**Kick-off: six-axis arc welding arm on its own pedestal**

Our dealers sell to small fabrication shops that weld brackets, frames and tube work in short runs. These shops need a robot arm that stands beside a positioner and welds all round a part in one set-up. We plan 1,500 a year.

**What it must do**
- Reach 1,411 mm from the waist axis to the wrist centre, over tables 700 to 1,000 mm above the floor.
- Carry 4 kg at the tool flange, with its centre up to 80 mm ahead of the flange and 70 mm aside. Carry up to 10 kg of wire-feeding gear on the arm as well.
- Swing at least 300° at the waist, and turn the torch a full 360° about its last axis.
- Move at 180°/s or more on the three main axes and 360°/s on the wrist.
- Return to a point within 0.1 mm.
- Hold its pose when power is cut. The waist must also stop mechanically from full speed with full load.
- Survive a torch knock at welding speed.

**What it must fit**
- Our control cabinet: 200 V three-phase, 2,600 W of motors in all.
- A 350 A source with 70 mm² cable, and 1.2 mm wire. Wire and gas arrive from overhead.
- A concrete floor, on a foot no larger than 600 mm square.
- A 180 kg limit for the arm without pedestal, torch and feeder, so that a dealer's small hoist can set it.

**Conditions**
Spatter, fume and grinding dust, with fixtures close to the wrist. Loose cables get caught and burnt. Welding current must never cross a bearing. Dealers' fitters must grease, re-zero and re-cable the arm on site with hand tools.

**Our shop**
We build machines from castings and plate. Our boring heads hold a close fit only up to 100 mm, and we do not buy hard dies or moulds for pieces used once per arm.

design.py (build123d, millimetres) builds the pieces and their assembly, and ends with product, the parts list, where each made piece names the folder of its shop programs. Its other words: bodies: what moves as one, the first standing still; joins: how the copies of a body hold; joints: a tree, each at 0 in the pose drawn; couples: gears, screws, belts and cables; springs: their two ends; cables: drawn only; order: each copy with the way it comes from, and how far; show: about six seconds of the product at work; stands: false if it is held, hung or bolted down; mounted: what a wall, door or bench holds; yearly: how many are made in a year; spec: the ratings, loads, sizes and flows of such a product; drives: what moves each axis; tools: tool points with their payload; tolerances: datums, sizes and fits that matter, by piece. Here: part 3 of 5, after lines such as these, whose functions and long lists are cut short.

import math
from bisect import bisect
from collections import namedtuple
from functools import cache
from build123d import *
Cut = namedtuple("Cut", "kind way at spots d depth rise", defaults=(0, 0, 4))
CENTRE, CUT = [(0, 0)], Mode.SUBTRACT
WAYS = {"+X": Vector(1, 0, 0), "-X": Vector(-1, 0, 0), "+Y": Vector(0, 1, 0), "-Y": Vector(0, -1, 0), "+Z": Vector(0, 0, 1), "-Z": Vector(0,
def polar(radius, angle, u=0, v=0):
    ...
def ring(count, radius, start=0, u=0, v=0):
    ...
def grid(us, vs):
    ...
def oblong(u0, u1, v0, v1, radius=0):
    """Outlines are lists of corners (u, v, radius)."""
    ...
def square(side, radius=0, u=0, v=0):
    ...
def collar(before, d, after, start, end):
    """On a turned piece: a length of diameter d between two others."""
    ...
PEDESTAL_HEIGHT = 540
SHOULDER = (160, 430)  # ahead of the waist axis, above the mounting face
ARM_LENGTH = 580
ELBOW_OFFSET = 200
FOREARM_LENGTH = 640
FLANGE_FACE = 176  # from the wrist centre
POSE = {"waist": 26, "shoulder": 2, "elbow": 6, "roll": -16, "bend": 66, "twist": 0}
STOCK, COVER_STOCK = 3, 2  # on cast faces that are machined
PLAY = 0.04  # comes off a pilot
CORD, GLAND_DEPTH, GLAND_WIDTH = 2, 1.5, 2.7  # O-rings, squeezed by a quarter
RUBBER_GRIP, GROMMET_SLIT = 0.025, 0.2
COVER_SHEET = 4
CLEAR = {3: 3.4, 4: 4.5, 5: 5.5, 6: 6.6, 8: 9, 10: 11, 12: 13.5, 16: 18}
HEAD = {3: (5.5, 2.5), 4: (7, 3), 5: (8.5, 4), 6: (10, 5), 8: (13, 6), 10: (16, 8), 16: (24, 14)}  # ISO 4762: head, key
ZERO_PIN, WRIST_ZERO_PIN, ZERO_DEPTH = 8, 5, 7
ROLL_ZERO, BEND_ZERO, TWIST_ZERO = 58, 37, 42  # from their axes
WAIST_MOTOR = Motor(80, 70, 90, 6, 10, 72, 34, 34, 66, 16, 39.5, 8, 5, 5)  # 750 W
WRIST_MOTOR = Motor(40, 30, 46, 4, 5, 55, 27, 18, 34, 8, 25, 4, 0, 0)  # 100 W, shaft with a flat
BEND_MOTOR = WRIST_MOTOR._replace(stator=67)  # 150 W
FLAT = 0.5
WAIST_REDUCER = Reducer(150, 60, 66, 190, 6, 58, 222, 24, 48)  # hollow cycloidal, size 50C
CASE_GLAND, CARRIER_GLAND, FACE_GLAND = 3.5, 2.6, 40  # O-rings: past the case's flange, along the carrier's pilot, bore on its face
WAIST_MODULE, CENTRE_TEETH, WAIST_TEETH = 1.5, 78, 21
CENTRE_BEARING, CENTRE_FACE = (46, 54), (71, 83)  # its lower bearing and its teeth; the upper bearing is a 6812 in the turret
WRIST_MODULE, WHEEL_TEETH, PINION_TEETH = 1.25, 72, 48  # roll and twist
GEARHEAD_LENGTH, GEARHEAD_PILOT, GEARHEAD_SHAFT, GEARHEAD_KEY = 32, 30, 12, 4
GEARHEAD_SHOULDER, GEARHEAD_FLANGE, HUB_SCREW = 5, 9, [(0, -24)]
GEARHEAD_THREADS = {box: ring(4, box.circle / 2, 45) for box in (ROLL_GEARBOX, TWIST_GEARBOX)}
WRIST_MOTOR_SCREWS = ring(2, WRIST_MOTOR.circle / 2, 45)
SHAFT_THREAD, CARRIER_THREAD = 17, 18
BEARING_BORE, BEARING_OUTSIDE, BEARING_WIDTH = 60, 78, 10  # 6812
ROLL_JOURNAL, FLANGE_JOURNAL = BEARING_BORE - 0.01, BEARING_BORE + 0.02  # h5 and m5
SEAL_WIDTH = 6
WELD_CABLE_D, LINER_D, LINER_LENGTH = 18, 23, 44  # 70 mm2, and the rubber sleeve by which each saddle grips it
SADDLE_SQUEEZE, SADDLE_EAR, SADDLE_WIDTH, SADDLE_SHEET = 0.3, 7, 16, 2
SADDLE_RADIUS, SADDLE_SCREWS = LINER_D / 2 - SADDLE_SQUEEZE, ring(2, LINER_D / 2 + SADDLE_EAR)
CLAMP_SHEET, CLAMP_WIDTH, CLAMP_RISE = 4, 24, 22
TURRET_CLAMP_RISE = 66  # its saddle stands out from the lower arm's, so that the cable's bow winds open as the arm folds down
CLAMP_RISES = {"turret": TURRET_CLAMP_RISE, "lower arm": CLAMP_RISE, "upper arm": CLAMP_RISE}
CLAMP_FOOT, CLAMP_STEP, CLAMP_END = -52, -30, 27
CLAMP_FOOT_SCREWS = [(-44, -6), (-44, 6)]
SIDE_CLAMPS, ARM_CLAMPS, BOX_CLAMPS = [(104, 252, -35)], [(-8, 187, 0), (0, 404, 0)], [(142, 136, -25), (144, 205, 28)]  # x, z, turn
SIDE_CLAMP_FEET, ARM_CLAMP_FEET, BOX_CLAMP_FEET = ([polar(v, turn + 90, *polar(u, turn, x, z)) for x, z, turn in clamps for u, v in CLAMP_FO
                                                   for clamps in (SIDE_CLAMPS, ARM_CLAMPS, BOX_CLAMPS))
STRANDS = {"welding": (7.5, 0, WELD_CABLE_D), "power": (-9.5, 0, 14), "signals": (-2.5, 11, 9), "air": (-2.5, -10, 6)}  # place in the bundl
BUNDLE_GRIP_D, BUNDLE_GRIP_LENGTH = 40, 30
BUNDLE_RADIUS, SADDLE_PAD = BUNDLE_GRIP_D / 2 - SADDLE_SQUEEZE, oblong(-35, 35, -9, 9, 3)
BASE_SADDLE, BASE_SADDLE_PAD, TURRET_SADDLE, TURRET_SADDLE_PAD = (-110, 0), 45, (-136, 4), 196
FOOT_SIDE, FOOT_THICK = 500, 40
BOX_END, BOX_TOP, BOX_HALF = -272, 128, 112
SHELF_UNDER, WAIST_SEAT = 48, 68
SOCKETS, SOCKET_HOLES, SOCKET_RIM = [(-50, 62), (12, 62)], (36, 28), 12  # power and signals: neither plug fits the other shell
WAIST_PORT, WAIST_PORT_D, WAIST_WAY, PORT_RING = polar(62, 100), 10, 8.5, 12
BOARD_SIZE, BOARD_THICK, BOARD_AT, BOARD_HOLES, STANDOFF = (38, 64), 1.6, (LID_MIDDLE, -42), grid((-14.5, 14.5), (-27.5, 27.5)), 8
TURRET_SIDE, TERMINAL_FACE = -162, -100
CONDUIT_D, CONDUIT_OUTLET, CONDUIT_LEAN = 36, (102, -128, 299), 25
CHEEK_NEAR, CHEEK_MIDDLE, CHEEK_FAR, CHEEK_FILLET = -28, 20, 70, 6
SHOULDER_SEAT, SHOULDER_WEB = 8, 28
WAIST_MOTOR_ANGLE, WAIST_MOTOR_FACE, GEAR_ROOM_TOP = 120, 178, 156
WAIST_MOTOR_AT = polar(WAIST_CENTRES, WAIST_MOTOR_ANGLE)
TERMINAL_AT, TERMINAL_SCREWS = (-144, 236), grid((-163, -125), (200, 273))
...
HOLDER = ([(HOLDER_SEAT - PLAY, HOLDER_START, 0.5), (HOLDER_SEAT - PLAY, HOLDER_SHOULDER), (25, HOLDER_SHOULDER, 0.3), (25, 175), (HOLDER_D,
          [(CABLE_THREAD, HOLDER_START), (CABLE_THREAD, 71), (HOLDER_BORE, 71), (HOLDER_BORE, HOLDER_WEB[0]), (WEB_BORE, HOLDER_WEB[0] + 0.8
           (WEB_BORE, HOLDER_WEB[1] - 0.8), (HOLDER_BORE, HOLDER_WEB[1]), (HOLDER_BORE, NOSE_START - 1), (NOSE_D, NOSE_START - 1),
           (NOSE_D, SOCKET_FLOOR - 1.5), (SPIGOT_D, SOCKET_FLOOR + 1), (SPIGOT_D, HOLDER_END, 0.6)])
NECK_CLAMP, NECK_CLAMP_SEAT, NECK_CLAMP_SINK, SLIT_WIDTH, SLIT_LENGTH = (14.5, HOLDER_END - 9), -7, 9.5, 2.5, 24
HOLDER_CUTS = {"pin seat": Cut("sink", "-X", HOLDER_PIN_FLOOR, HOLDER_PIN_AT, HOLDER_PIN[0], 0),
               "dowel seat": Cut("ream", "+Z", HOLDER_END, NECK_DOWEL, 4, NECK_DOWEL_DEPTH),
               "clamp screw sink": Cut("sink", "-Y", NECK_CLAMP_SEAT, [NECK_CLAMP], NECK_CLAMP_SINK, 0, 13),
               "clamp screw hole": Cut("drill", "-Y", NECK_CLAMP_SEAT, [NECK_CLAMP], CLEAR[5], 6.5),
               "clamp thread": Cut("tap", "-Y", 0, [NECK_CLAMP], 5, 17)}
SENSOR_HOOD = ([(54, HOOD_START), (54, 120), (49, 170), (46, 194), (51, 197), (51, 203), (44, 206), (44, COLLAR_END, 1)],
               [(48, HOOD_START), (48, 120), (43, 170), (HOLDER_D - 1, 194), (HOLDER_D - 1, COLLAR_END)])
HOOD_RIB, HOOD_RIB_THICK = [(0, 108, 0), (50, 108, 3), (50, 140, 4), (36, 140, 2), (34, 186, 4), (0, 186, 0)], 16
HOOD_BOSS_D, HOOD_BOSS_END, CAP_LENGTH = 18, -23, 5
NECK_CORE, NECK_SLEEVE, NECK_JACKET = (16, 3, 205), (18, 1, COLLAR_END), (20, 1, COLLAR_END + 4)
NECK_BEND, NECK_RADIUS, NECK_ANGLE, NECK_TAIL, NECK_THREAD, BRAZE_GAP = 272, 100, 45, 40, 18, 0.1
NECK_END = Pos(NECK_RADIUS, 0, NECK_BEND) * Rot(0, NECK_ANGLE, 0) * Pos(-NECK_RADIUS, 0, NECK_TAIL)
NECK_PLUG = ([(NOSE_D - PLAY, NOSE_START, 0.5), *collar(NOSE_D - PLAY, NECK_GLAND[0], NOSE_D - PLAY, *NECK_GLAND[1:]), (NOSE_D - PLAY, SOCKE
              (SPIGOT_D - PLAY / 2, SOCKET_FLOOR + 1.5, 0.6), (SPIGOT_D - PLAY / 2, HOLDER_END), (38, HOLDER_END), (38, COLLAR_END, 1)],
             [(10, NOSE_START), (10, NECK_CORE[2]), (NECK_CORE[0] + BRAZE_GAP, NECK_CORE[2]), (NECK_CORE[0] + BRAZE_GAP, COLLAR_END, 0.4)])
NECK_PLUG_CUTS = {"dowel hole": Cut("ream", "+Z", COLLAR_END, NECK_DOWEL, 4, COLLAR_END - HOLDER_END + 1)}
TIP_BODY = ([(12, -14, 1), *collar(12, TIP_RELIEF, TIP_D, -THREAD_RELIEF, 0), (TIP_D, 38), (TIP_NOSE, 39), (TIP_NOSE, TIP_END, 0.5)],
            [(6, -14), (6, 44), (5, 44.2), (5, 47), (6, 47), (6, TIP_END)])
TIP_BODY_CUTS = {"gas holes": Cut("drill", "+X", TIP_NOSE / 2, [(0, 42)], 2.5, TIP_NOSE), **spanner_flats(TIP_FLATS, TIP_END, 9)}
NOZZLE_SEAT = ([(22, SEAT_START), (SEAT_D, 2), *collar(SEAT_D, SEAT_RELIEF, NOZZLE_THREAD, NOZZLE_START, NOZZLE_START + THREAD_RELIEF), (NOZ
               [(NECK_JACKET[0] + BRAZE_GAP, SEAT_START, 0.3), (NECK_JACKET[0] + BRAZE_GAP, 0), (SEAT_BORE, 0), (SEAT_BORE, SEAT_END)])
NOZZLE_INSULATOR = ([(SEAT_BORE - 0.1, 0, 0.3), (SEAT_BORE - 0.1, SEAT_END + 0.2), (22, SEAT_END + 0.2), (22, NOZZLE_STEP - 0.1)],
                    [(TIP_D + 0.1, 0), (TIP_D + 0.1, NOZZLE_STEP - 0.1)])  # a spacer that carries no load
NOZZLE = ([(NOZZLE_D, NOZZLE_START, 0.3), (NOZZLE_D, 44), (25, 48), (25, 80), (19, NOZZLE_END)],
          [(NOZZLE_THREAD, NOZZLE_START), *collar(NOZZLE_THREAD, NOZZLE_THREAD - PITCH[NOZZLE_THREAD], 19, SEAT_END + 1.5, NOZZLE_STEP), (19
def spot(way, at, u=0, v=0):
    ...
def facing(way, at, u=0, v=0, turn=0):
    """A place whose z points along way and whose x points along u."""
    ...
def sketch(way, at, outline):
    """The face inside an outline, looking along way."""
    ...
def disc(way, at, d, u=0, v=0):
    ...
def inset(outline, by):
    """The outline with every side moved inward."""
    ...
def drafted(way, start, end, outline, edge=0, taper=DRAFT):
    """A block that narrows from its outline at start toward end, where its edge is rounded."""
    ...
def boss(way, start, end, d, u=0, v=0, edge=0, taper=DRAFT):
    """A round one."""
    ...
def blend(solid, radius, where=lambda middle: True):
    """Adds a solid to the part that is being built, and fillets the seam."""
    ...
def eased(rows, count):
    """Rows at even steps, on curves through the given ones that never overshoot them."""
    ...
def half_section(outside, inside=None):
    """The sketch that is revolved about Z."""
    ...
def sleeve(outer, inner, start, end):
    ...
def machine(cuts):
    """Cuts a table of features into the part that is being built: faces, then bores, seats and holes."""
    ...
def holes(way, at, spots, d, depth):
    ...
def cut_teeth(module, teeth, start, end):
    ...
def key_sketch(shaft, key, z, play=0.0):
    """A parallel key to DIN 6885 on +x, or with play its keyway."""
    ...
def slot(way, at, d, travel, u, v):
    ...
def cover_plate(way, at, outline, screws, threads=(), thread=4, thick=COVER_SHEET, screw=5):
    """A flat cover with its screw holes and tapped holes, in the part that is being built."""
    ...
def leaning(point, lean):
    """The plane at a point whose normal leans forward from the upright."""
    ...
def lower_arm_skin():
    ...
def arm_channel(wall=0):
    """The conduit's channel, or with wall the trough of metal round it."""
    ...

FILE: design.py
@cache
def lower_arm_room():
    with BuildPart() as room:
        rows = [row for row in eased(ARM_ROWS, 14) if 90 < row[0] < 500]
        loft([sketch("+Z", z, [(rear + ARM_WALL, ARM_BACK - ARM_WALL, 5), (rear + ARM_WALL + 5, outer + 22, 10),
                               (front - ARM_WALL - 8, outer + 22, 14), (front - ARM_WALL, ARM_BACK - ARM_WALL, 5)])
              for z, rear, front, outer, *_ in rows])
        add(arm_channel(FLOOR_THICK), mode=CUT)
        extrude(sketch("-Y", ARM_FLOOR + FLOOR_THICK, oblong(-90, 90, 436, 520)), 60, mode=CUT)
        extrude(sketch("+X", 0, ARM_ROOT), 90, both=True, mode=CUT)
        add(arm_channel())
        extrude([disc("+Y", ARM_FLOOR - 2, CORE_WINDOW_D, *s) for s in CORE_WINDOWS], FLOOR_THICK + 4)
        add([boss("-Y", ARM_FLOOR + 1, FLOOR_LAND - STOCK, 20, *s) for s in (*CONDUIT_CLIPS, ARM_EARTH)], mode=CUT)
    return room.part


def make_lower_arm():
    with BuildPart() as arm:
        add(lower_arm_skin())
        add(lower_arm_room(), mode=CUT)
        machine(ARM_CUTS)
    return arm.part


def make_arm_cover():
    with BuildPart() as cover:
        cover_plate("-Y", ARM_LAND, ARM_COVER, ARM_COVER_SCREWS, ARM_CLAMP_FEET)
    return cover.part


def make_zero_block():
    with BuildPart() as block:
        cover_plate("-Y", ARM_HEAD_TOP, ZERO_BLOCK, ZERO_SCREWS, thick=ZERO_BLOCK_THICK, screw=6)
    return block.part


def clamp_bracket(rise):
    t = CLAMP_SHEET
    with BuildPart() as bracket:
        extrude(sketch("-Y", 0, [(CLAMP_FOOT, 0, 0), (CLAMP_STEP + t, 0, 2 * t), (CLAMP_STEP + t, rise - t, t), (CLAMP_END, rise - t, 0),
                                 (CLAMP_END, rise, 0), (CLAMP_STEP, rise, 2 * t), (CLAMP_STEP, t, t), (CLAMP_FOOT, t, 0)]), CLAMP_WIDTH / 2, both=True)
        holes("+Z", t, CLAMP_FOOT_SCREWS, CLEAR[4], t)
        holes("+Z", rise, SADDLE_SCREWS, 4, t)
    return bracket.part


def make_clamp_bracket():
    return clamp_bracket(CLAMP_RISE)


def make_turret_bracket():
    return clamp_bracket(TURRET_CLAMP_RISE)


# ================================================================ Elbow
def elbow_half(way, barrel, neck, pad):
    with BuildPart() as half:
        add(boss(way, 0, barrel, BARREL_D, edge=5))
        blend(drafted(way, 0, neck, NECK, edge=12), 4, lambda middle: abs(middle.Y) > 1)
        add(drafted(way, 0, pad, oblong(-52, -2, 40, FEEDER_PAD + STOCK, 4), edge=2))
    return half.part


@cache
def elbow_skin():
    with BuildPart() as skin:
        add(elbow_half("-Y", BARREL_NEAR - STOCK, -44, -40))
        add(elbow_half("+Y", BARREL_FAR + STOCK, NECK_FAR, 27))
        add(drafted("-Y", 0, ELBOW_MARK_SIDE, oblong(ELBOW_MARK - STOCK, -60, -20, 14, 5), edge=3))  # lugs for the zero holes
        add([drafted(way, 0, 8, oblong(186, ROLL_ZERO_FACE, ELBOW_OFFSET + 44, ELBOW_OFFSET + ROLL_ZERO + 8, 4), edge=2) for way in ("-Y", "+Y")])
        add(drafted("-Y", 0, BOX_FACE - STOCK, inset(CABLE_BOX, -1), taper=1))
        add(drafted("+X", ROLL_BACK - STOCK, 112, GEAR_CASE, edge=8))
        barrel = revolve(half_section(ROLL_BARREL), Axis.Z, mode=Mode.PRIVATE)
        with Locations(facing("+X", 0, *ROLL_AT, turn=200)):
            add(barrel)
    return skin.part


@cache
def elbow_room():
    with BuildPart() as room:
        add(drafted("+Y", BOX_FACE + 14, BOX_FLOOR, inset(CABLE_BOX, 8), taper=0.5))
        extrude(sketch("+Y", BOX_FACE - 20, inset(CABLE_BOX, 18)), 40)
        extrude(sketch("+Y", -35, NECK_ROOM), 52)
        extrude(sketch("+Y", BOX_FLOOR - 5, NECK_PASSAGE), 46)
        add(boss("+X", BOX_PAD_SEAT - 6, BOX_PAD_SEAT + 23, PAD_D + 24, *BOX_PAD, edge=3, taper=28), mode=CUT)
        extrude(disc("+X", ROLL_BACK, 110, *ROLL_AT), ROLL_NOSE - ROLL_BACK, mode=CUT)
        extrude(disc("+X", ROLL_BACK - 20, 70, *ROLL_AT), ROLL_NOSE - ROLL_BACK + 40)
        extrude(disc("+X", 120, 94, *ROLL_AT), 70)
        with BuildSketch(leaning(CONDUIT_INLET, INLET_LEAN)):
            Circle(CONDUIT_D / 2 + 1)
        extrude(amount=22, both=True)
    return room.part


def make_elbow_housing():
    with BuildPart() as housing:
        add(elbow_skin())
        add(elbow_room(), mode=CUT)
        machine(ELBOW_CUTS)
    return housing.part


def gear_cover_skin():
    return drafted("-X", ROLL_BACK + COVER_STOCK, GEAR_COVER_BACK - COVER_STOCK, GEAR_CASE, edge=4)


def make_gear_cover():
    with BuildPart() as cover:
        add(gear_cover_skin())
        machine(GEAR_COVER_CUTS)
    return cover.part


def make_box_cover():
    with BuildPart() as cover:
        cover_plate("-Y", BOX_FACE, inset(CABLE_BOX, 2), BOX_SCREWS, [*BOX_CLAMP_FEET, *ELBOW_JUNCTION_SCREWS, BOX_EARTH])
    return cover.part


def make_roll_shaft():
    with BuildPart() as shaft:
        revolve(half_section(*ROLL_SHAFT), Axis.Z)
        machine(ROLL_SHAFT_CUTS)
    return shaft.part

def make_roll_wheel():
    with BuildPart() as wheel:
        revolve(half_section(*ROLL_WHEEL), Axis.Z)
        cut_teeth(WRIST_MODULE, WHEEL_TEETH, *ROLL_WHEEL_FACE)
        machine(ROLL_WHEEL_CUTS)
    return wheel.part


def make_cable_guide():
    with BuildPart() as guide:
        revolve(sleeve(GUIDE_D, GUIDE_D - 2 * GUIDE_WALL, 0, GUIDE_LENGTH), Axis.Z)
    return guide.part


def spring_pockets(way, at, pocket):
    extrude([place * sketch(way, at, oblong(*pocket, POCKET_CORNER)) for place in PolarLocations(0, ROLL_SPRINGS).locations], -POCKET_DEPTH, mode=CUT)


def make_scissor_gear():
    with BuildPart() as gear:
        revolve(half_section(*SCISSOR_GEAR), Axis.Z)
        cut_teeth(WRIST_MODULE, PINION_TEETH, 0, SCISSOR_WIDTH)
        spring_pockets("-Z", 0, SCISSOR_POCKET)
        machine(SCISSOR_CUTS)
    return gear.part


def make_scissor_spring():
    return make_ring(SPRING_D, SPRING_D - 2 * SPRING_WIRE, SPRING_FITTED)


def make_wrist_pinion():
    with BuildPart() as pinion:
        revolve(half_section(*WRIST_PINION), Axis.Z)
        cut_teeth(WRIST_MODULE, PINION_TEETH, *PINION_FACE)
        extrude(key_sketch(GEARHEAD_SHAFT, GEARHEAD_KEY, 0, 0.1), PINION_WEB, mode=CUT)
        spring_pockets("+Z", PINION_FACE[1], PINION_POCKET)
        machine(PINION_CUTS)
    return pinion.part


def angle_bracket(floor, wall):
    """A floor on z = 0 with a wall folded up at its -y side, in the part that is being built."""
    t, start, end = BRACKET_SHEET, wall[0][0], wall[-1][0]
    extrude(sketch("+Z", 0, [(x, BRACKET_FOLD + y, r) for x, y, r in floor]), t)
    revolve(sketch("-Y", BRACKET_FOLD, oblong(start, end, 0, t)), Axis((0, BRACKET_FOLD, 2 * t), (-1, 0, 0)), 90)
    extrude(sketch("-Y", BRACKET_WALL_AT, [(x, 2 * t + z, r) for x, z, r in wall]), t)


def make_feeder_bracket():
    with BuildPart() as bracket:
        angle_bracket(FEEDER_FLOOR, FEEDER_WALL)
        holes("+Z", BRACKET_SHEET, FEEDER_PAD_SCREWS, CLEAR[6], BRACKET_SHEET)
        for x, z in FEEDER_SCREWS:
            extrude(slot("-Y", BRACKET_WALL_AT, CLEAR[6], 2 * FEEDER_SLIDE, x, z - FEEDER_PAD - BRACKET_SHEET), BRACKET_SHEET, mode=CUT)
    return bracket.part


def make_conduit_stay():
    with BuildPart() as stay:
        angle_bracket(STAY_FLOOR, STAY_WALL)
        holes("+Z", BRACKET_SHEET, FEEDER_PAD_SCREWS, CLEAR[6], BRACKET_SHEET)
        holes("+Z", BRACKET_SHEET, STAY_TIE, TIE_HOLE, BRACKET_SHEET)
    return stay.part


# ================================================================ Forearm
def root_section(x, left, under, top, radius):
    lean = (left - TRAY_RIM) * math.tan(math.radians(1))
    return sketch("+X", x, [(TRAY_RIM + 4, under, 0), (left, under + lean, radius), (left, top - lean, radius), (TRAY_RIM + 4, top, 0)])


@cache
def forearm_skin():
    with BuildPart() as skin:
        loft([root_section(*row) for row in eased(ROOT_ROWS, 14)])
        add(drafted("-Y", 80, TRAY_BACK - 4, SCOOP), mode=CUT)
        add(drafted("+Y", TRAY_RIM - STOCK, TRAY_BACK, [(x - 20 * (r == 0), z, r) for x, z, r in TRAY], edge=6))
        split(bisect_by=Plane.YZ.offset(ROOT_FACE - 2.5))
    return skin.part


def screw_lug(x, z, inward):
    """Round a cover screw and out to the nearer wall."""
    return oblong(x - 6, x + 6, *sorted((z - math.copysign(inward, z), z + math.copysign(24, z))), 5)


@cache
def forearm_room():
    with BuildPart() as room:
        add(drafted("+Y", TRAY_RIM - STOCK, TRAY_FLOOR, inset([(250, -70, 14), *TRAY[1:-1], (250, 68, 14)], TRAY_WALL), edge=3))
        add(boss("-Y", TRAY_BACK, BEND_FLANGE_SEAT - STOCK, 100, *BEND_AT), mode=CUT)
        for x, z in BELT_COVER_SCREWS:
            extrude(sketch("-Y", TRAY_BACK, screw_lug(x, z, TRAY_LUG)), 60, mode=CUT)
        extrude(sketch("+Y", BEND_MOTOR_FACE, MOTOR_POCKET), BEND_MOTOR.stator + BEND_MOTOR.brake + BEND_MOTOR.encoder + 4)
        extrude(sketch("+Y", BEND_MOTOR_FACE, ROOT_POCKET), 57)
        for x, z in MOTOR_PLATE_SCREWS + LEAD_CLIPS:
            add(boss("-Y", TRAY_BACK, BEND_MOTOR_FACE - STOCK, 13, x, z), mode=CUT)
        with BuildSketch(leaning((ROOT_FACE, 0, 0), 90 - CABLE_WAY_RISE).offset(-20)):
            Circle(CABLE_WAY_D / 2)
        extrude(amount=130)
    return room.part


def make_forearm():
    with BuildPart() as forearm:
        add(forearm_skin())
        add(forearm_room(), mode=CUT)
        machine(FOREARM_CUTS)
    return forearm.part


def belt_cover_body(wall):
    with BuildPart() as body:
        add(drafted("-Y", TRAY_RIM + COVER_STOCK, BELT_COVER_FACE + wall, inset(BELT_COVER, wall), taper=BELT_COVER_TAPER))
        extrude(sketch("+Z", 0, [(BELT_COVER_CREASE, BELT_COVER_FACE + wall, 0), (BELT_COVER_END, BELT_COVER_TIP + wall, 0),
                                 (BELT_COVER_END, -150, 0), (BELT_COVER_CREASE, -150, 0)]), 80, both=True, mode=CUT)
        crown = [e for e in body.edges() if e.bounding_box().max.Y < BELT_COVER_TIP + 5 and abs(e.center().X - BELT_COVER_CREASE) + abs(e.center().Z) > 10]
        fillet(crown, 6 - wall)
    return body.part


@cache
def belt_cover_skin():
    with BuildPart() as skin:
        add(belt_cover_body(0))
        add(drafted("-Y", BELT_COVER_FACE + BELT_COVER_WALL, ROOT_PANEL_FACE, ROOT_PANEL, edge=1.5, taper=BELT_COVER_TAPER))
        add(drafted("-Y", BELT_COVER_TIP, BELT_LID_SEAT - COVER_STOCK, inset(BELT_LID, -1.5)))
    return skin.part


@cache
def belt_cover_room():
    with BuildPart() as room:
        add(belt_cover_body(BELT_COVER_WALL))
        add(drafted("-Y", BELT_COVER_TIP, ROOT_PANEL_FACE + BELT_COVER_WALL, inset(ROOT_PANEL, 2 * BELT_COVER_WALL)))
        for x, z in BELT_COVER_SCREWS:
            add(drafted("+Y", BELT_COVER_FACE, TRAY_RIM + STOCK, screw_lug(x, z, COVER_LUG)), mode=CUT)
        add(drafted("+Y", BELT_COVER_FACE, BELT_COVER_TIP + 10, COVER_RIB), mode=CUT)
        extrude(sketch("+Y", BELT_LID_SEAT - COVER_STOCK, BELT_WINDOW), 12)
    return room.part


def make_belt_cover():
    with BuildPart() as cover:
        add(belt_cover_skin())
        add(belt_cover_room(), mode=CUT)
        machine(BELT_COVER_CUTS)
    return cover.part


def make_belt_lid():
    with BuildPart() as lid:
        cover_plate("-Y", BELT_LID_SEAT, BELT_LID, BELT_LID_SCREWS, thick=BELT_LID_THICK, screw=3)
    return lid.part


def make_motor_plate():
    with BuildPart() as plate:
        cover_plate("-Y", BEND_MOTOR_FACE, MOTOR_PLATE, [], BEND_MOTOR_SCREWS, thick=MOTOR_PLATE_THICK)
        extrude(disc("-Y", BEND_MOTOR_FACE, WRIST_MOTOR.pilot + 0.3, *BEND_MOTOR_AT), MOTOR_PLATE_THICK, mode=CUT)
        for x, z in MOTOR_PLATE_SCREWS:
            extrude(slot("-Y", BEND_MOTOR_FACE, CLEAR[4], BELT_TAKE_UP, x, z), MOTOR_PLATE_THICK, mode=CUT)
    return plate.part


def pulley_profile(d, bore, staked):
    """The hub guides the belt on one side; the rim on the other is held by the seat's end, which is staked into its countersink."""
    seat, end = bore + RIM_SEAT, PULLEY_LENGTH + RIM_THICK
    head = [(seat, end - RIM_STAKE), (seat + 2 * RIM_STAKE, end)] if staked else [(seat, end)]
    return [(d + 3, 0, 0.5), *collar(d + 3, d, seat, PULLEY_HUB, PULLEY_LENGTH), *head], [(bore, 0, 0.4), (bore, end, 0.6 if staked else 0.3)]


def rim_profile(d, bore):
    hole = bore + RIM_SEAT + PLAY
    return [(d + 3, 0, 0.8), (d + 3, RIM_THICK)], [(hole, 0), (hole, RIM_THICK, RIM_STAKE)]


def pulley_cuts(d, bore):
    return {"set screw thread": Cut("tap", "+X", d / 2 + 1.5, [(0, PULLEY_HUB / 2)], 4, (d - bore) / 2 + 4)}


def pulley(d, bore, grooves, staked=True):
    with BuildPart() as wheel:  # for an S4.5M belt
        revolve(half_section(*pulley_profile(d, bore, staked)), Axis.Z)
        with BuildSketch(Plane.XY.offset(PULLEY_HUB)):
            with PolarLocations(d / 2 - GROOVE_DEPTH + GROOVE_D, grooves):
                SlotOverall(2 * GROOVE_D, GROOVE_D)
        extrude(amount=PULLEY_LENGTH, mode=CUT)
        machine(pulley_cuts(d, bore))
    return wheel.part


def make_motor_pulley():
    return pulley(MOTOR_PULLEY_D, WRIST_MOTOR.shaft, MOTOR_GROOVES)


def make_bend_pulley():
    return pulley(BEND_PULLEY_D, BEND_SHAFT, BEND_GROOVES)


def make_motor_pulley_rim():
    return turned(rim_profile(MOTOR_PULLEY_D, WRIST_MOTOR.shaft))


def make_bend_pulley_rim():
    return turned(rim_profile(BEND_PULLEY_D, BEND_SHAFT))


def make_lead_sleeve():
    return turned(LEAD_SLEEVE)


# ================================================================ Wrist
@cache
def wrist_skin():
    with BuildPart() as skin:
        extrude(sketch("+Y", -60, WRIST_ARM), 50)
        extrude(sketch("+Z", 0, WRIST_ARM_PLAN), 60, both=True, mode=Mode.INTERSECT)
        fillet([e for e in skin.edges() if e.bounding_box().size.Y < 8 and e.center().X < WRIST_JOINT and (abs(e.center().Z) > 10 or e.center().X < 0)], 4)
        add(drafted("-X", WRIST_JOINT + STOCK, WRIST_BACK - STOCK, WRIST_CASE, edge=3))
    return skin.part


def make_wrist_body():
    with BuildPart() as body:
        add(wrist_skin())
        machine(WRIST_CUTS)
    return body.part


def wrist_cap_skin():
    return drafted("+X", WRIST_SPIGOT_END - COVER_STOCK, WRIST_FRONT + COVER_STOCK, WRIST_CASE, edge=4)


def make_wrist_cap():
    with BuildPart() as cap:
        add(wrist_cap_skin())
        machine(WRIST_CAP_CUTS)
    return cap.part


@cache
def motor_cover_skin():
    with BuildPart() as skin:
        add(drafted("-X", WRIST_BACK + COVER_STOCK, MOTOR_COVER_END, square(MOTOR_COVER_SIDE, 9, *TWIST_MOTOR_AT), edge=5, taper=1))
        add(drafted("-X", WRIST_BACK + COVER_STOCK, MOTOR_COVER_END + 6, PLUG_RIDGE, edge=1.5, taper=1))
        add(drafted("-X", WRIST_BACK + COVER_STOCK, WRIST_BACK - MOTOR_COVER_EAR, oblong(-44, 44, -73, -59, 6)))
    return skin.part


def motor_cover_room():
    with BuildPart() as room:
        for outline, end in ((square(MOTOR_COVER_SIDE, 9.6, *TWIST_MOTOR_AT), MOTOR_COVER_END), (PLUG_RIDGE, MOTOR_COVER_END + 6)):
            add(drafted("-X", WRIST_BACK + COVER_STOCK, end + MOTOR_COVER_WALL, inset(outline, MOTOR_COVER_WALL), edge=1.5, taper=1))
    return room.part


def make_motor_cover():
    with BuildPart() as cover:
        add(motor_cover_skin())
        add(motor_cover_room(), mode=CUT)
        machine(MOTOR_COVER_CUTS)
    return cover.part


def make_hollow_flange():
    with BuildPart() as flange:
        revolve(half_section(*HOLLOW_FLANGE), Axis.Z)
        cut_teeth(WRIST_MODULE, WHEEL_TEETH, *TWIST_WHEEL_FACE)
        machine(FLANGE_CUTS)
    return flange.part


# ================================================================ Torch
def turned(profile, cuts=None):
    with BuildPart() as piece:
        revolve(half_section(*profile), Axis.Z)
        machine(cuts or {})
    return piece.part


def make_insulating_case():
    return turned(INSULATOR, INSULATOR_CUTS)


def make_insulating_bush():
    return turned(BUSH)


def make_torch_holder():
    with BuildPart() as holder:
        revolve(half_section(*HOLDER), Axis.Z)
        with BuildSketch(Plane(facing("+X", 0, 0, HOLDER_END, 90))):
            SlotCenterToCenter(2 * SLIT_LENGTH, SLIT_WIDTH)
        extrude(amount=HOLDER_D, mode=CUT)
        machine(HOLDER_CUTS)
    return holder.part


def make_holder_sleeve():
    return turned(HOLDER_SLEEVE, SLEEVE_CUTS)


def neck_tube(d, wall, start):
    with BuildPart() as tube:
        with BuildLine(Plane.XZ):
            straight = Line((0, start), (0, NECK_BEND))
            bend = JernArc(straight @ 1, straight % 1, NECK_RADIUS, -NECK_ANGLE)
            Line(bend @ 1, bend @ 1 + (bend % 1) * NECK_TAIL)
        with BuildSketch(Plane.XY.offset(start)):
            Circle(d / 2)
            Circle(d / 2 - wall, mode=CUT)
        sweep()
    return tube.part


def make_torch_neck():
    with BuildPart() as neck:
        add(neck_tube(*NECK_CORE))
        with BuildSketch(Plane(NECK_END)):
            Circle(6)  # M12
        extrude(amount=-NECK_THREAD, mode=CUT)
    return neck.part


def make_neck_jacket():
    return neck_tube(*NECK_JACKET)


def make_neck_plug():
    return turned(NECK_PLUG, NECK_PLUG_CUTS)


def make_nozzle_seat():
    return turned(NOZZLE_SEAT)


def make_tip_body():
    return turned(TIP_BODY, TIP_BODY_CUTS)


def make_nozzle_insulator():
    return turned(NOZZLE_INSULATOR)


def make_nozzle():
    return turned(NOZZLE)


# ================================================================ Bought drives
def motor_body(motor, z):
    """The square body, its corners hollowed for the driver."""
    with BuildSketch(Plane.XY.offset(z)) as body:
        RectangleRounded(motor.side, motor.side, motor.side / 10)
        with PolarLocations(motor.circle / 2 + 15, 4, 45):
            SlotCenterToCenter(30, HEAD[motor.screw][0] + 3, mode=CUT)
    return body.sketch


def motor_plugs(motor):
    """The mouths of the keyed plugs for power and brake, and for the encoder."""
    high = motor.side / 7 if motor.key else 3
    return (motor.side / 2 + high, 0, -0.8 * motor.stator), (motor.cap / 2 + high, 0, -motor.stator - motor.brake - max(0.3 * motor.encoder, PLUG_SIDE / 2 + 1))


def encoder_socket(motor):
    return max(0.45 * motor.encoder, SMALL_SOCKET)


def make_stator(motor):
    x, _, z = motor_plugs(motor)[0]
    with BuildPart() as stator:
        extrude(sketch("-Z", 0, square(motor.side, motor.side / 16)), motor.flange)
        holes("+Z", 0, ring(4, motor.circle / 2, 45), CLEAR[motor.screw], motor.flange)
        extrude(disc("+Z", 0, motor.pilot - PLAY), 3)
        extrude(motor_body(motor, -motor.stator), motor.stator - motor.flange)
        extrude(sketch("+X", 0, square(motor.side / 4, 2, 0, z)), x)
        extrude(disc("-Z", -motor.flange, 0.5 * motor.side + 1), motor.stator - 2 * motor.flange, mode=CUT)
        holes("+Z", 3, CENTRE, motor.shaft + 4.1, motor.stator + 3)
    return stator.part


def make_rotor(motor):
    with BuildPart() as rotor:
        back, core = -motor.stator + motor.flange + 0.1, 0.5 * motor.side
        revolve(half_section([(motor.shaft + 4, -motor.stator - motor.brake - motor.encoder / 2), (motor.shaft + 4, back), (core, back), (core, -motor.flange - 0.1),
                              (motor.shaft + 4, -motor.flange - 0.1), (motor.shaft + 4, motor.shoulder), (motor.shaft - 0.02, motor.shoulder),
                              (motor.shaft - 0.02, motor.reach, 0.4)]), Axis.Z)
        if motor.key:
            extrude(key_sketch(motor.shaft, motor.key, motor.shoulder + 2), motor.reach - motor.shoulder - 4)
            holes("+Z", motor.reach, CENTRE, motor.end_screw, SHAFT_THREAD)
        else:
            extrude(sketch("+X", motor.shaft / 2 - FLAT, oblong(-5, 5, motor.shoulder + 2, motor.reach)), 2, mode=CUT)
    return rotor.part


def make_brake(motor):
    with BuildPart() as brake:
        extrude(motor_body(motor, -motor.stator - motor.brake), motor.brake - 1)
        extrude(disc("-Z", -motor.stator, motor.cap), 1)
        holes("+Z", -motor.stator, CENTRE, motor.shaft + 4.2, motor.brake)
    return brake.part


def make_encoder(motor):
    front, (x, _, z) = -motor.stator - motor.brake, motor_plugs(motor)[1]
    with BuildPart() as encoder:
        add(boss("-Z", front, front - motor.encoder, motor.cap, edge=motor.encoder / 6, taper=3))
        extrude(sketch("+X", 0, square(encoder_socket(motor), 2, 0, z)), x)
        holes("+Z", front, CENTRE, motor.shaft + 4.2, 0.6 * motor.encoder)
    return encoder.part


def make_angle_plug(socket, height):
    with BuildPart() as plug:  # its lead leaves along +x
        extrude(sketch("+Z", -PLUG_SKIRT, square(socket + 2 * PLUG_WALL, 3)), PLUG_SKIRT + height)
        extrude(sketch("-Z", 0, square(socket - PLAY, 2)), PLUG_SKIRT, mode=CUT)
    return plug.part


def main_bearings(reducer, play):
    d, start, end = reducer.carrier + play, reducer.case_from + 8 - play / 2, reducer.length - 10 + play / 2
    return [(d, start), (d + 6, start), (d + 6, end), (d, end)]


def pilot_gland(d, z):
    return sleeve(d + 1, d - 2 * GLAND_DEPTH, z - GLAND_WIDTH / 2, z + GLAND_WIDTH / 2)


def face_gland(bore):
    return sleeve(bore + CORD + GLAND_WIDTH, bore + CORD - GLAND_WIDTH, 0, GLAND_DEPTH)


def make_carrier(reducer, bolts, bolt, centre_bearing=None, gland=None, ports=()):
    d, race = reducer.carrier - PLAY, collar(reducer.bore, reducer.bore + 6, reducer.bore, *centre_bearing) if centre_bearing else []
    with BuildPart() as carrier:
        revolve(half_section([(d, 0, 0.6), *main_bearings(reducer, -PLAY), (d, reducer.length)], [(reducer.bore, 0), *race, (reducer.bore, reducer.length)]), Axis.Z)
        holes("-Z", 0, bolts, bolt, CARRIER_THREAD)
        if ports:  # grease passes along its crankshafts to the cycloid stage
            holes("-Z", 0, ports, WAIST_PORT_D, reducer.length)
        if gland:
            revolve(gland, Axis.Z, mode=CUT)
    return carrier.part


def make_reducer_case(reducer, bolts, hole, is_output=False):
    d, bore = reducer.case - PLAY, reducer.carrier + 0.06
    with BuildPart() as case:
        revolve(half_section([(d, reducer.case_from, 1), (d, reducer.flange_from), (reducer.flange, reducer.flange_from, 0.5), (reducer.flange, reducer.flange_to, 0.5),
                              (d, reducer.flange_to), (d, reducer.case_to, 1)], [(bore, reducer.case_from), *main_bearings(reducer, 0.06), (bore, reducer.case_to)]), Axis.Z)
        if is_output:
            revolve(sleeve(bore + 2, reducer.bore, reducer.length + 0.5, reducer.case_to), Axis.Z)
        revolve(pilot_gland(reducer.case, reducer.flange_to + CASE_GLAND), Axis.Z, mode=CUT)
        holes("+Z", reducer.flange_to, bolts, hole, reducer.flange_to - reducer.flange_from)
    return case.part


def make_centre_gear():
    hub, tip, journal = WAIST_REDUCER.bore - 0.1, WAIST_MODULE * (CENTRE_TEETH + 2), GEAR_ROOM_TOP - WAIST_SEAT
    race, end = collar(hub, hub + 6, hub, CENTRE_BEARING[0] + PLAY, CENTRE_BEARING[1] - PLAY), journal + BEARING_WIDTH
    with BuildPart() as gear:
        revolve(half_section([(hub, 40), *race, (hub, 60.1), (76, 60.1), *collar(76, tip, 66, *CENTRE_FACE), (66, journal), (FLANGE_JOURNAL, journal), (FLANGE_JOURNAL, end, 0.6)],
                             [(52, 40), (52, end)]), Axis.Z)
        cut_teeth(WAIST_MODULE, CENTRE_TEETH, *CENTRE_FACE)
    return gear.part


def make_input_gear(motor, hub, shank, screw_seat):
    end, sink = screw_seat + 2 * motor.end_screw, HEAD[motor.end_screw][0] + 1
    with BuildPart() as gear:
        revolve(half_section([(hub, motor.shoulder), (hub, motor.reach + 5), (shank, motor.reach + 5), (shank, end, 1)],
                             [(motor.shaft, motor.shoulder, 0.5), (motor.shaft, motor.reach + 1), (CLEAR[motor.end_screw], motor.reach + 1),
                              (CLEAR[motor.end_screw], screw_seat), (sink, screw_seat), (sink, end)]), Axis.Z)
        extrude(key_sketch(motor.shaft, motor.key, motor.shoulder, 0.1), motor.reach - motor.shoulder, mode=CUT)
    return gear.part


def make_gearhead_case(box):
    with BuildPart() as case:
        extrude(sketch("-Z", 0, square(box.side, 6)), GEARHEAD_FLANGE)
        extrude(sketch("+Z", -GEARHEAD_LENGTH, square(WRIST_MOTOR.side, 2.5)), GEARHEAD_FLANGE)
        extrude(disc("-Z", 0, box.body), GEARHEAD_LENGTH)
        extrude(disc("+Z", 0, GEARHEAD_PILOT - PLAY), 3)
        holes("-Z", -GEARHEAD_LENGTH, CENTRE, WRIST_MOTOR.pilot, GEARHEAD_LENGTH - 4)
        holes("+Z", 3, CENTRE, GEARHEAD_SHAFT + 4.1, 8)
        holes("+Z", 0, GEARHEAD_THREADS[box], 4, GEARHEAD_FLANGE)
        holes("-Z", -GEARHEAD_LENGTH, WRIST_MOTOR_SCREWS, 4, GEARHEAD_FLANGE)
        holes("+X", box.body / 2, HUB_SCREW, 5, box.body / 2)
    return case.part


def make_gearhead_output():
    end = GEARHEAD_SHOULDER + PINION_WEB - 0.5
    with BuildPart() as output:
        revolve(half_section([(29.9, -22), (29.9, -4.1), (GEARHEAD_SHAFT + 4, -4.1), (GEARHEAD_SHAFT + 4, GEARHEAD_SHOULDER),
                              (GEARHEAD_SHAFT - 0.02, GEARHEAD_SHOULDER), (GEARHEAD_SHAFT - 0.02, end, 0.4)]), Axis.Z)
        holes("-Z", -22, CENTRE, 27, 16)
        extrude(key_sketch(GEARHEAD_SHAFT, GEARHEAD_KEY, GEARHEAD_SHOULDER + 1), PINION_WEB - 3)
        holes("+Z", end, CENTRE, 5, SHAFT_THREAD)
    return output.part


def make_wave_generator():
    return turned(([(16, -27), (16, -21), (26.9, -21), (26.9, -13)], [(WRIST_MOTOR.shaft, -27), (WRIST_MOTOR.shaft, -13)]),
                  {"set screw thread": Cut("tap", "+X", 8, HUB_SCREW, 3, 5)})

def make_bend_case():
    seat = BEND_OUTPUT_FACE - BEND_FLANGE_SEAT
    top = seat + BEND_FLANGE_THICK
    return turned(([(BEND_PILOT - PLAY, 14.1, 0.5), (BEND_PILOT - PLAY, seat), (BEND_FLANGE_D, seat), (BEND_FLANGE_D, top)],
                   [(50.1, 14.1), (50.1, 30.1), (BEND_SHAFT + 0.08, 30.1), (BEND_SHAFT + 0.08, top)]),
                  {"screw holes": Cut("drill", "+Z", top, BEND_CASE_SCREWS, CLEAR[4], BEND_FLANGE_THICK)})


def make_bend_output():
    return turned(([(BEND_OUTPUT_D - PLAY, 0, 0.5), (BEND_OUTPUT_D - PLAY, 14), (50, 14), (50, 30)], [(BEND_SHAFT + 0.08, 0), (BEND_SHAFT + 0.08, 14), (42, 14), (42, 30)]),
                  {"threads": Cut("tap", "-Z", 0, BEND_OUTPUT_SCREWS, 4, 10)})


def make_bend_wave_generator():
    end, d = BEND_OUTPUT_FACE - PULLEY_AT + PULLEY_LENGTH, BEND_SHAFT - 0.02
    with BuildPart() as shaft:
        revolve(half_section([(d, 2), (d, 14.1), (41.9, 14.1), (41.9, 30), (d, 30), (d, end, 0.4)], [(BEND_HOLLOW, 2), (BEND_HOLLOW, end)]), Axis.Z)
        extrude(sketch("+X", BEND_SHAFT / 2 - FLAT, oblong(-8, 8, end - PULLEY_LENGTH, end)), 2, mode=CUT)
    return shaft.part


def belt_outline(gap):
    """Both pulleys, grown by gap, and the tangents between them."""
    (x0, z0), (x1, z1), r0, r1 = BEND_MOTOR_AT, BEND_AT, MOTOR_PULLEY_D / 2 + gap, BEND_PULLEY_D / 2 + gap
    along, open_by = math.degrees(math.atan2(z1 - z0, x1 - x0)), 90 + math.degrees(math.asin((r1 - r0) / math.hypot(x1 - x0, z1 - z0)))
    y = PULLEY_AT - PULLEY_HUB - 0.5
    small = [spot("-Y", y, *polar(r0, along + a, x0, z0)) for a in (open_by, 180, -open_by)]
    large = [spot("-Y", y, *polar(r1, along + a, x1, z1)) for a in (-open_by, 0, open_by)]
    return Face(Wire([Edge.make_three_point_arc(*small), Edge.make_line(small[2], large[0]), Edge.make_three_point_arc(*large), Edge.make_line(large[2], small[0])]))


def make_belt():
    with BuildPart() as belt:
        extrude(belt_outline(BELT_BACK) - belt_outline(0.02), BELT_WIDTH, dir=(0, -1, 0))
    return belt.part


def make_bearing_ring(outer):
    race = (BEARING_BORE + BEARING_OUTSIDE) / 2 + (0.05 if outer else -0.05)
    track = [(race, 0), (race, 3), (race + 3, BEARING_WIDTH / 2), (race, BEARING_WIDTH - 3), (race, BEARING_WIDTH)]
    seat = [(BEARING_OUTSIDE if outer else BEARING_BORE, z, 0.3) for z in (0, BEARING_WIDTH)]
    return turned((seat, track) if outer else (track, seat))


def make_lip_seal(shaft, seat):
    lip = [(shaft + 1, 0), (shaft - 0.6, 3.5), (shaft + 0.4, 4.5), (shaft + 3, 4.5), (shaft + 3, 1.5)]
    return turned(([(seat + 0.3, 0), (seat + 0.3, SEAL_WIDTH, 0.5)], [*lip, (seat - 3, 1.5), (seat - 3, SEAL_WIDTH)]))


def make_o_ring(bore, cord=CORD):
    with BuildPart() as o_ring:
        Torus((bore + cord) / 2, cord / 2)
    return o_ring.part


# ================================================================ Bought fittings and fasteners
def hexagon(z, across):
    return sketch("+Z", z, [(*p, 0) for p in ring(6, across / math.sqrt(3))])


@cache
def make_screw(d, length):
    head, key = HEAD[d]
    with BuildPart() as screw:
        revolve(half_section([(d, -length, 0.1 * d), (d, 0), (head, 0), (head, d, 0.1 * d)]), Axis.Z)
        extrude(hexagon(0.45 * d, key), d, mode=CUT)
    return screw.part


def make_hexagon_bolt(d, length):
    with BuildPart() as bolt:  # ISO 4017
        revolve(half_section([(d, -length, 0.05 * d), (d, 0), (1.8 * d, 0), (1.8 * d, 0.625 * d, 0.15 * d)]), Axis.Z)
        extrude(hexagon(-length, 1.5 * d), length + d, mode=Mode.INTERSECT)
    return bolt.part


def make_set_screw(d, length):
    with BuildPart() as screw:
        revolve(half_section([(d, -length, 0.12 * d), (d, 0)]), Axis.Z)
        extrude(hexagon(-d / 2, d / 2), d, mode=CUT)
    return screw.part


def make_dowel(d, length=16):
    return turned(([(d, 0, d / 10), (d, length, d / 10)], None))


def make_diamond_pin():
    (d, length), shank = TOOL_DOWEL, FLANGE_CUTS["dowel holes"].depth
    with BuildPart() as pin:  # relieved toward the round dowel and away from it
        add(make_dowel(d, length))
        with BuildSketch(Plane.XY.offset(shank)):
            Polygon((DIAMOND_WIDTH / 2, 0), (DIAMOND_LAND / 2, -d / 2), (d, -d / 2), (d, d / 2), (DIAMOND_LAND / 2, d / 2), align=None)
            mirror(about=Plane.YZ)
        extrude(amount=length - shank, dir=(0, 0, 1), mode=CUT)
        revolve(sleeve(2 * d, DIAMOND_D, shank, length), Axis.Z, mode=CUT)
    return pin.part


def make_circlip():
    with BuildPart() as clip:
        extrude(disc("+Z", 0, 31, -0.6) + sketch("+Z", 0, oblong(10, 17, -6, 6, 2)) - disc("+Z", 0, CIRCLIP_GROOVE), CIRCLIP_THICK)
        extrude(sketch("+Z", 0, oblong(0, 20, -1, 1)), CIRCLIP_THICK, mode=CUT)
        holes("-Z", 0, grid((14.5,), (-3.5, 3.5)), 2, CIRCLIP_THICK)
    return clip.part


def make_ring(outer, inner, height):
    return turned(([(outer, 0), (outer, height)], [(inner, 0), (inner, height)]))


def make_floor_anchor():
    with BuildPart() as anchor:  # it goes on 125 into the concrete
        revolve(half_section([(16, -FOOT_THICK), (16, 0), (34, 0), (34, 3), (16, 3), (16, 22, 1.5)]), Axis.Z)
        extrude(hexagon(3, 24), 13)
    return anchor.part


def make_bulkhead(d, across, nose, inner):
    with BuildPart() as fitting:
        revolve(half_section([(d, -inner, 0.5), (d, nose, 0.5)], [(0.5 * d, -inner), (0.5 * d, nose)]), Axis.Z)
        extrude(hexagon(0, across) - disc("+Z", 0, 0.5 * d), 0.6 * across)
    return fitting.part


def make_lock_nut(d, across):
    with BuildPart() as nut:  # ISO 4035, fine thread
        extrude(hexagon(0, across) - disc("+Z", 0, d), d / 2)
    return nut.part


def make_earth_lug():
    with BuildPart() as lug:
        cover_plate("+Z", 0, [(-4.5, -4.5, 4), (4.5, -4.5, 3), (16, -2, 0), (16, 2, 0), (4.5, 4.5, 3), (-4.5, 4.5, 4)], CENTRE, thick=2, screw=4)
        extrude(sketch("+X", 9, oblong(-1.8, 1.8, 1, 4.4, 1)), 7)
    return lug.part


def make_lead_clip():
    with BuildPart() as clip:
        cover_plate("+Z", 0, oblong(-5, 5, CLIP_EYE[0], 5), CENTRE, thick=CLIP_SHEET, screw=4)
        extrude(disc("+X", -5, TWIST_LEADS + 2 * CLIP_SHEET, *CLIP_EYE) - disc("+X", -5, TWIST_LEADS, *CLIP_EYE), 10)
    return clip.part


def make_conduit_gland():
    d = (CONDUIT_D + 2) * (1 + RUBBER_GRIP)
    return turned(([(d, -7, 0.8), (d, 0), (CONDUIT_D + 10, 0), (CONDUIT_D + 8, 14, 2)], [(CONDUIT_D, -7), (CONDUIT_D, 14, 1)]))


def make_conduit_clip():
    with BuildPart() as clip:
        extrude(sketch("-Y", 0, oblong(-22, 22, 0, CLIP_CENTRE + 11, 3)) - disc("-Y", 0, CONDUIT_D, 0, CLIP_CENTRE), 9, both=True)
        holes("+Z", CLIP_CENTRE, CENTRE, 10, CLIP_CENTRE - CLIP_SEAT)
        holes("+Z", CLIP_SEAT, CENTRE, CLEAR[5], CLIP_SEAT)
    return clip.part


def make_base_connector(hole):
    with BuildPart() as connector:
        extrude(sketch("+Z", 0, square(hole + 18, 5)), COVER_SHEET)
        revolve(half_section([(hole - 1, -18, 1), (hole - 1, 14), (hole + 12, 14, 1.5), (hole + 12, 36, 1.5), (hole + 4, 36), (hole + 4, 66), (hole - 8, 76), (hole - 8, 86, 1)]), Axis.Z)
        holes("+Z", COVER_SHEET, ring(4, hole / 2 + SOCKET_RIM, 45), CLEAR[4], COVER_SHEET)
    return connector.part


def make_junction_block(junction):
    half_u, half_v = (side / 2 for side in junction.size)
    with BuildPart() as block:  # one round corner keys each socket
        extrude(sketch("+Z", 0, oblong(-half_u, half_u, -half_v, half_v, 4)), JUNCTION_HEIGHT)
        for u, v, width, height in junction.sockets.values():
            key, *corners = oblong(u - width / 2, u + width / 2, v - height / 2, v + height / 2)
            extrude(sketch("+Z", JUNCTION_HEIGHT, [(*key[:2], 4), *corners]), -SOCKET_DEPTH, mode=CUT)
        holes("+Z", JUNCTION_HEIGHT, junction.screws, 8.5, JUNCTION_HEIGHT - COVER_SHEET)
        holes("+Z", COVER_SHEET, junction.screws, CLEAR[4], COVER_SHEET)
    return block.part


def eared_block(outline, height, ears):
    with BuildPart() as block:
        add(drafted("+Z", 0, height, outline, edge=2))
        (u0, v0), (u1, v1) = ears
        cover_plate("+Z", 0, oblong(u0 - 6, u1 + 6, v0 - 6, v1 + 6, 4), ears, screw=4)
    return block.part


def make_stop_pad():
    return turned(([(8, -12, 0.8), (8, 0), (PAD_D, 0), (PAD_D - 2, PAD_HEIGHT, 3)], None))


def make_grease_plug():
    with BuildPart() as plug:
        revolve(half_section([(10, -10, 0.8), (10, 0), (14, 0), (14, 3, 0.5)]), Axis.Z)
        extrude(hexagon(-2, 5), 5, mode=CUT)
    return plug.part


def slit_ways(leads, start, end):
    """A hole for each lead (u, v, diameter), slit to the outside so that the lead is laid in with its plugs on, in the part that is being built."""
    with BuildSketch(Plane.XY.offset(start), mode=Mode.PRIVATE) as ways:
        for u, v, d in leads:
            with Locations(Pos(u, v) * Rot(0, 0, math.degrees(math.atan2(v, u)))):
                Circle(d / 2)
                Rectangle(BUNDLE_GRIP_D, GROMMET_SLIT, align=(Align.MIN, Align.CENTER))
    extrude(ways.sketch, end - start, mode=CUT)


def make_grommet(hole, wall, *leads):
    d = hole * (1 + RUBBER_GRIP)
    with BuildPart() as grommet:
        revolve(half_section([(d, -wall, 0.8), (d, 0), (hole + 6, 0), (hole + 6, 2.5, 1)]), Axis.Z)
        slit_ways(leads, -wall, 2.5)
    return grommet.part


def make_bundle_grip():
    half = BUNDLE_GRIP_LENGTH / 2
    with BuildPart() as grip:
        revolve(half_section([(BUNDLE_GRIP_D, -half, 1), (BUNDLE_GRIP_D, half, 1)]), Axis.Z)
        slit_ways(STRANDS.values(), -half, half)
    return grip.part


def make_saddle_liner():
    half = LINER_LENGTH / 2
    return turned(([(LINER_D, -half, 0.5), (LINER_D, half, 0.5)], [(WELD_CABLE_D, -half, 1.2), (WELD_CABLE_D, half, 1.2)]))


def make_saddle(d, screw):
    r, t, ear = d / 2 - SADDLE_SQUEEZE, SADDLE_SHEET, d / 2 + SADDLE_EAR
    side = [(ear + 5.5, 0, 0), (r, 0, 2), (r, 2 * r, r - 0.1)], [(r + t, 2 * r + t, r + t - 0.1), (r + t, t, 0.5), (ear + 5.5, t, 0)]
    mirrored = [(-x, z, radius) for x, z, radius in (side[1] + side[0])[::-1]]
    with BuildPart() as saddle:
        extrude(sketch("-Y", 0, side[0] + mirrored + side[1]), SADDLE_WIDTH / 2, both=True)
        holes("+Z", t, ring(2, ear), CLEAR[screw], t)
    return saddle.part


def make_power_terminal():
    x, z = TERMINAL_AT
    with BuildPart() as terminal:
        cover_plate("-Y", TERMINAL_FACE, oblong(x - 25, x + 25, z - 43, z + 44, 4), TERMINAL_SCREWS)
        extrude(disc("+Y", TERMINAL_FACE - COVER_SHEET - 14, 24, x, z), 42)
    return terminal.part


def make_terminal_boot():
    with BuildPart() as boot:
        add(drafted("-Y", TERMINAL_FACE - COVER_SHEET, -150, square(56, 22, *TERMINAL_AT), edge=14))
        loft([Face(Wire.make_circle(d / 2, Plane(point, x_dir=(0, 0, 1), z_dir=way))) for point, way, d in BOOT_ROWS])
        holes("+Y", TERMINAL_FACE - COVER_SHEET, [TERMINAL_AT], 24, 15)
    return boot.part


def make_wire_feeder():
    with BuildPart() as feeder:
        add(drafted("+Y", BRACKET_WALL_AT, 4, [(-66, 100, 8), (16, 100, 8), (16, 196, 12), (-40, 190, 12), (-66, 160, 12)], edge=4))
        add(boss("+Y", 0, 32, 50, -24, 126, edge=5))  # motor
        for x, z in grid((-36, -4), (WIRE_HEIGHT - 13, WIRE_HEIGHT + 13)):
            add(boss("+Y", -12, 14, 25, x, z, edge=1))  # rolls
        extrude(disc("+X", FEEDER_INLET, 16, 0, WIRE_HEIGHT), 30)
        extrude(disc("-X", FEEDER_OUTLET, 28, 0, WIRE_HEIGHT), 24)
        holes("-Y", BRACKET_WALL_AT, FEEDER_SCREWS, 6, 12)
    return feeder.part


def make_collision_sensor():
    top = INSULATOR_WEB + SENSOR_FLANGE
    with BuildPart() as sensor:
        revolve(sleeve(91.9, FLANGE_BORE, INSULATOR_WEB, top), Axis.Z)
        holes("+Z", top, TOOL_SCREWS, BUSH_HOLE, SENSOR_FLANGE)
        holes("+Z", top, [(v, u) for u, v in TOOL_DOWELS], 4.1, SENSOR_FLANGE)
        holes("+Z", top, [(-TWIST_ZERO, 0)], WRIST_ZERO_PIN, SENSOR_FLANGE)
        extrude(sketch("+Z", top, oblong(34, 44, -12, 12)), 14)
        for way, side in (("-Y", -SENSOR_HALF), ("+Y", SENSOR_HALF)):
            add(drafted(way, 0, side, SENSOR_BOX, edge=2))
            extrude(sketch(way, side, SENSOR_LID), 1)
            extrude([disc(way, side, 5.5, *s) for s in SENSOR_LID_SCREWS], 2.5)
        extrude(disc("+X", SENSOR_SOCKET[0], 8, *SENSOR_SOCKET[1:]), 5)
        with Locations(SENSOR_PIVOT):
            Sphere(SENSOR_BALL / 2 + PLAY / 2, rotation=(0, 90, 0), mode=CUT)
        holes("+X", SENSOR_PIVOT[0], [SENSOR_PIVOT[1:]], 19, 20)
    return sensor.part


def make_sensor_arm():
    (start, end), gap = SENSOR_RING, SENSOR_SLIT / 2
    with BuildPart() as arm:
        extrude([sketch("+Z", start, oblong(10, 32, -SENSOR_JAW, SENSOR_JAW)), disc("+Z", start, SENSOR_RING_D)], end - start)
        extrude(disc("-X", SENSOR_PIVOT[0], 15, *SENSOR_PIVOT[1:]), 22)
        with Locations(SENSOR_PIVOT):
            Sphere(SENSOR_BALL / 2, rotation=(0, 90, 0))
        extrude(sketch("+Z", start, [(0, gap, 0), (0, -gap, 0), (26 - gap, -gap, 0), (26 - gap, -20, 0), (26 + gap, -20, 0), (26 + gap, gap, 0)]), end - start, mode=CUT)
        holes("+Z", end, CENTRE, SLEEVE_D, end - start)
        holes("-X", -SENSOR_RING_D / 2, HOLDER_PIN_AT, HOLDER_PIN[0] - PLAY, 8)
        holes("-Y", -SENSOR_RING_D / 2, SENSOR_CLAMP, 9.5, SENSOR_RING_D / 2 + SENSOR_CLAMP_SEAT)
        holes("-Y", SENSOR_CLAMP_SEAT, SENSOR_CLAMP, CLEAR[5], -SENSOR_CLAMP_SEAT)
        holes("-Y", 0, SENSOR_CLAMP, 5, SENSOR_RING_D / 2)
    return arm.part


def make_sensor_hood():
    outside, inside = SENSOR_HOOD
    with BuildPart() as hood:
        revolve(half_section(outside), Axis.Z)
        add([drafted(way, 0, WAYS[way].Y * HOOD_RIB_THICK / 2, HOOD_RIB, edge=1.5) for way in ("-Y", "+Y")])
        add(boss("-Y", 0, HOOD_BOSS_END, HOOD_BOSS_D, *NECK_CLAMP, edge=0.5))
        revolve(half_section(inside), Axis.Z, mode=CUT)
        extrude(sketch("+Z", 0, oblong(0, 40, -SENSOR_JAW - 3, SENSOR_JAW + 3)), SENSOR_RING[1] + 1, mode=CUT)
        holes("-Y", HOOD_BOSS_END, [NECK_CLAMP], NECK_CLAMP_SINK, NECK_CLAMP_SEAT - HOOD_BOSS_END)
    return hood.part


def make_cap(hole, length):
    d = hole * (1 + RUBBER_GRIP)
    return turned(([(d, -length, 0.6), (d, 0), (hole + 5, 0), (hole + 5, 2, 0.8)], None))


# ================================================================ Places
def bundle_section(body, x, y, z, heading, climb):
    """A place whose z runs along the waist bundle. The welding cable lies at its side in the base, and on top in the turret."""
    return Pos(x, y, z) * Rot(0, 0, heading) * Rot(0, 90 - climb, 0) * Rot(0, 0, 90 if body == "base" else 180)


BASE = Pos(0, 0, PEDESTAL_HEIGHT)
TURRET = BASE * Rot(0, 0, POSE["waist"])
ARM = TURRET * Pos(SHOULDER[0], 0, SHOULDER[1]) * Rot(0, POSE["shoulder"], 0)
ELBOW = ARM * Pos(0, 0, ARM_LENGTH) * Rot(0, POSE["elbow"], 0)
FOREARM = ELBOW * Pos(0, 0, ELBOW_OFFSET) * Rot(POSE["roll"], 0, 0)
WRIST = FOREARM * Pos(FOREARM_LENGTH, 0, 0) * Rot(0, POSE["bend"], 0)
FLANGE = WRIST * Rot(POSE["twist"], 0, 0) * facing("+X", FLANGE_FACE)
TOOL = FLANGE * Rot(0, 0, -90)
FRAMES = {"base": BASE, "turret": TURRET, "lower arm": ARM, "upper arm": ELBOW, "forearm": FOREARM, "wrist": WRIST, "tool": TOOL, "torch": TOOL}

WAIST_UNIT = BASE * Pos(0, 0, WAIST_SEAT)
WAIST_DRIVE = TURRET * facing("-Z", WAIST_MOTOR_FACE, *WAIST_MOTOR_AT, -WAIST_MOTOR_ANGLE)
WAIST_ENCODER_PLUG = WAIST_DRIVE * facing("+X", *motor_plugs(WAIST_MOTOR)[1], 90)
SHOULDER_UNIT, ELBOW_UNIT = ARM * facing("-Y", SHOULDER_SEAT), ELBOW * facing("+Y", ELBOW_CARRIER_FACE)
SHOULDER_DRIVE = TURRET * facing("-Y", CHEEK_FAR, *SHOULDER, -90)
ELBOW_DRIVE = ELBOW * facing("-Y", BARREL_FAR, turn=90)
ROLL_GEARHEAD = ELBOW * facing("+X", GEAR_COVER_BACK, *ROLL_MOTOR_AT, ROLL_MOTOR_ANGLE)
ROLL_DRIVE = ROLL_GEARHEAD * Pos(0, 0, -GEARHEAD_LENGTH)
BEND_UNIT = FOREARM * facing("-Y", BEND_OUTPUT_FACE, *BEND_AT)
BEND_DRIVE = FOREARM * facing("-Y", BEND_MOTOR_FACE, *BEND_MOTOR_AT, 180)
MOTOR_PULLEY = BEND_DRIVE * Pos(0, 0, BEND_MOTOR_FACE - PULLEY_AT)
BEND_PULLEY = BEND_UNIT * Pos(0, 0, BEND_OUTPUT_FACE - PULLEY_AT)
TWIST_GEARHEAD = WRIST * facing("+X", WRIST_BACK, *TWIST_MOTOR_AT, 90)
TWIST_DRIVE = TWIST_GEARHEAD * Pos(0, 0, -GEARHEAD_LENGTH)
TWIST_MOTOR_PLUGS = [TWIST_DRIVE * facing("+X", x, y, z, turn) for (x, y, z), turn in zip(motor_plugs(WRIST_MOTOR), (-90, 90))]
SPLIT_PINIONS = {joint: gearhead * Pos(0, 0, GEARHEAD_SHOULDER) * Rot(0, 0, ((side - POSE[joint]) * WHEEL_TEETH - 180) / PINION_TEETH)  # turned into mesh
                 for joint, gearhead, side in (("roll", ROLL_GEARHEAD, ROLL_MOTOR_ANGLE), ("twist", TWIST_GEARHEAD, -90))}
KEYED_HALF, LOOSE_HALF = Rot(0, 0, -SCISSOR_TURN), Pos(0, 0, SCISSOR_AT) * Rot(0, 0, SCISSOR_TURN)
SCISSOR_SPRINGS = [(joint, SPLIT_PINIONS[joint] * Rot(0, 0, 360 * k / count) * facing("+Y", -SPRING_FITTED / 2, SPRING_RADIUS, PINION_FACE[1]))
                   for joint, count in (("roll", ROLL_SPRINGS), ("twist", TWIST_SPRINGS)) for k in range(count)]
TORCH_HEAD = TOOL * NECK_END
BUNDLE_GRIPS = {"base": bundle_section("base", *BASE_SADDLE, BASE_SADDLE_PAD - BUNDLE_RADIUS, 0, 0),
                "turret": bundle_section("turret", *TURRET_SADDLE, TURRET_SADDLE_PAD + BUNDLE_RADIUS, -90, 0)}
JUNCTIONS = {"turret": (TURRET_BLOCK, facing("+Y", TURRET_SIDE, *TURRET_JUNCTION)), "upper arm": (ELBOW_BLOCK, facing("+Y", BOX_FACE, *ELBOW_JUNCTION))}
CLAMPS = {body: [FRAMES[body] * facing("-Y", face - COVER_SHEET, *clamp) for clamp in clamps]
          for body, face, clamps in (("turret", TURRET_SIDE, SIDE_CLAMPS), ("lower arm", ARM_LAND, ARM_CLAMPS), ("upper arm", BOX_FACE, BOX_CLAMPS))}
SADDLES = {body: [clamp * Pos(0, 0, CLAMP_RISES[body]) for clamp in clamps] for body, clamps in CLAMPS.items()}
PLATE_OUTSIDE, BOARD_BACK = BOX_END - COVER_SHEET, BOX_TOP + COVER_SHEET - STANDOFF
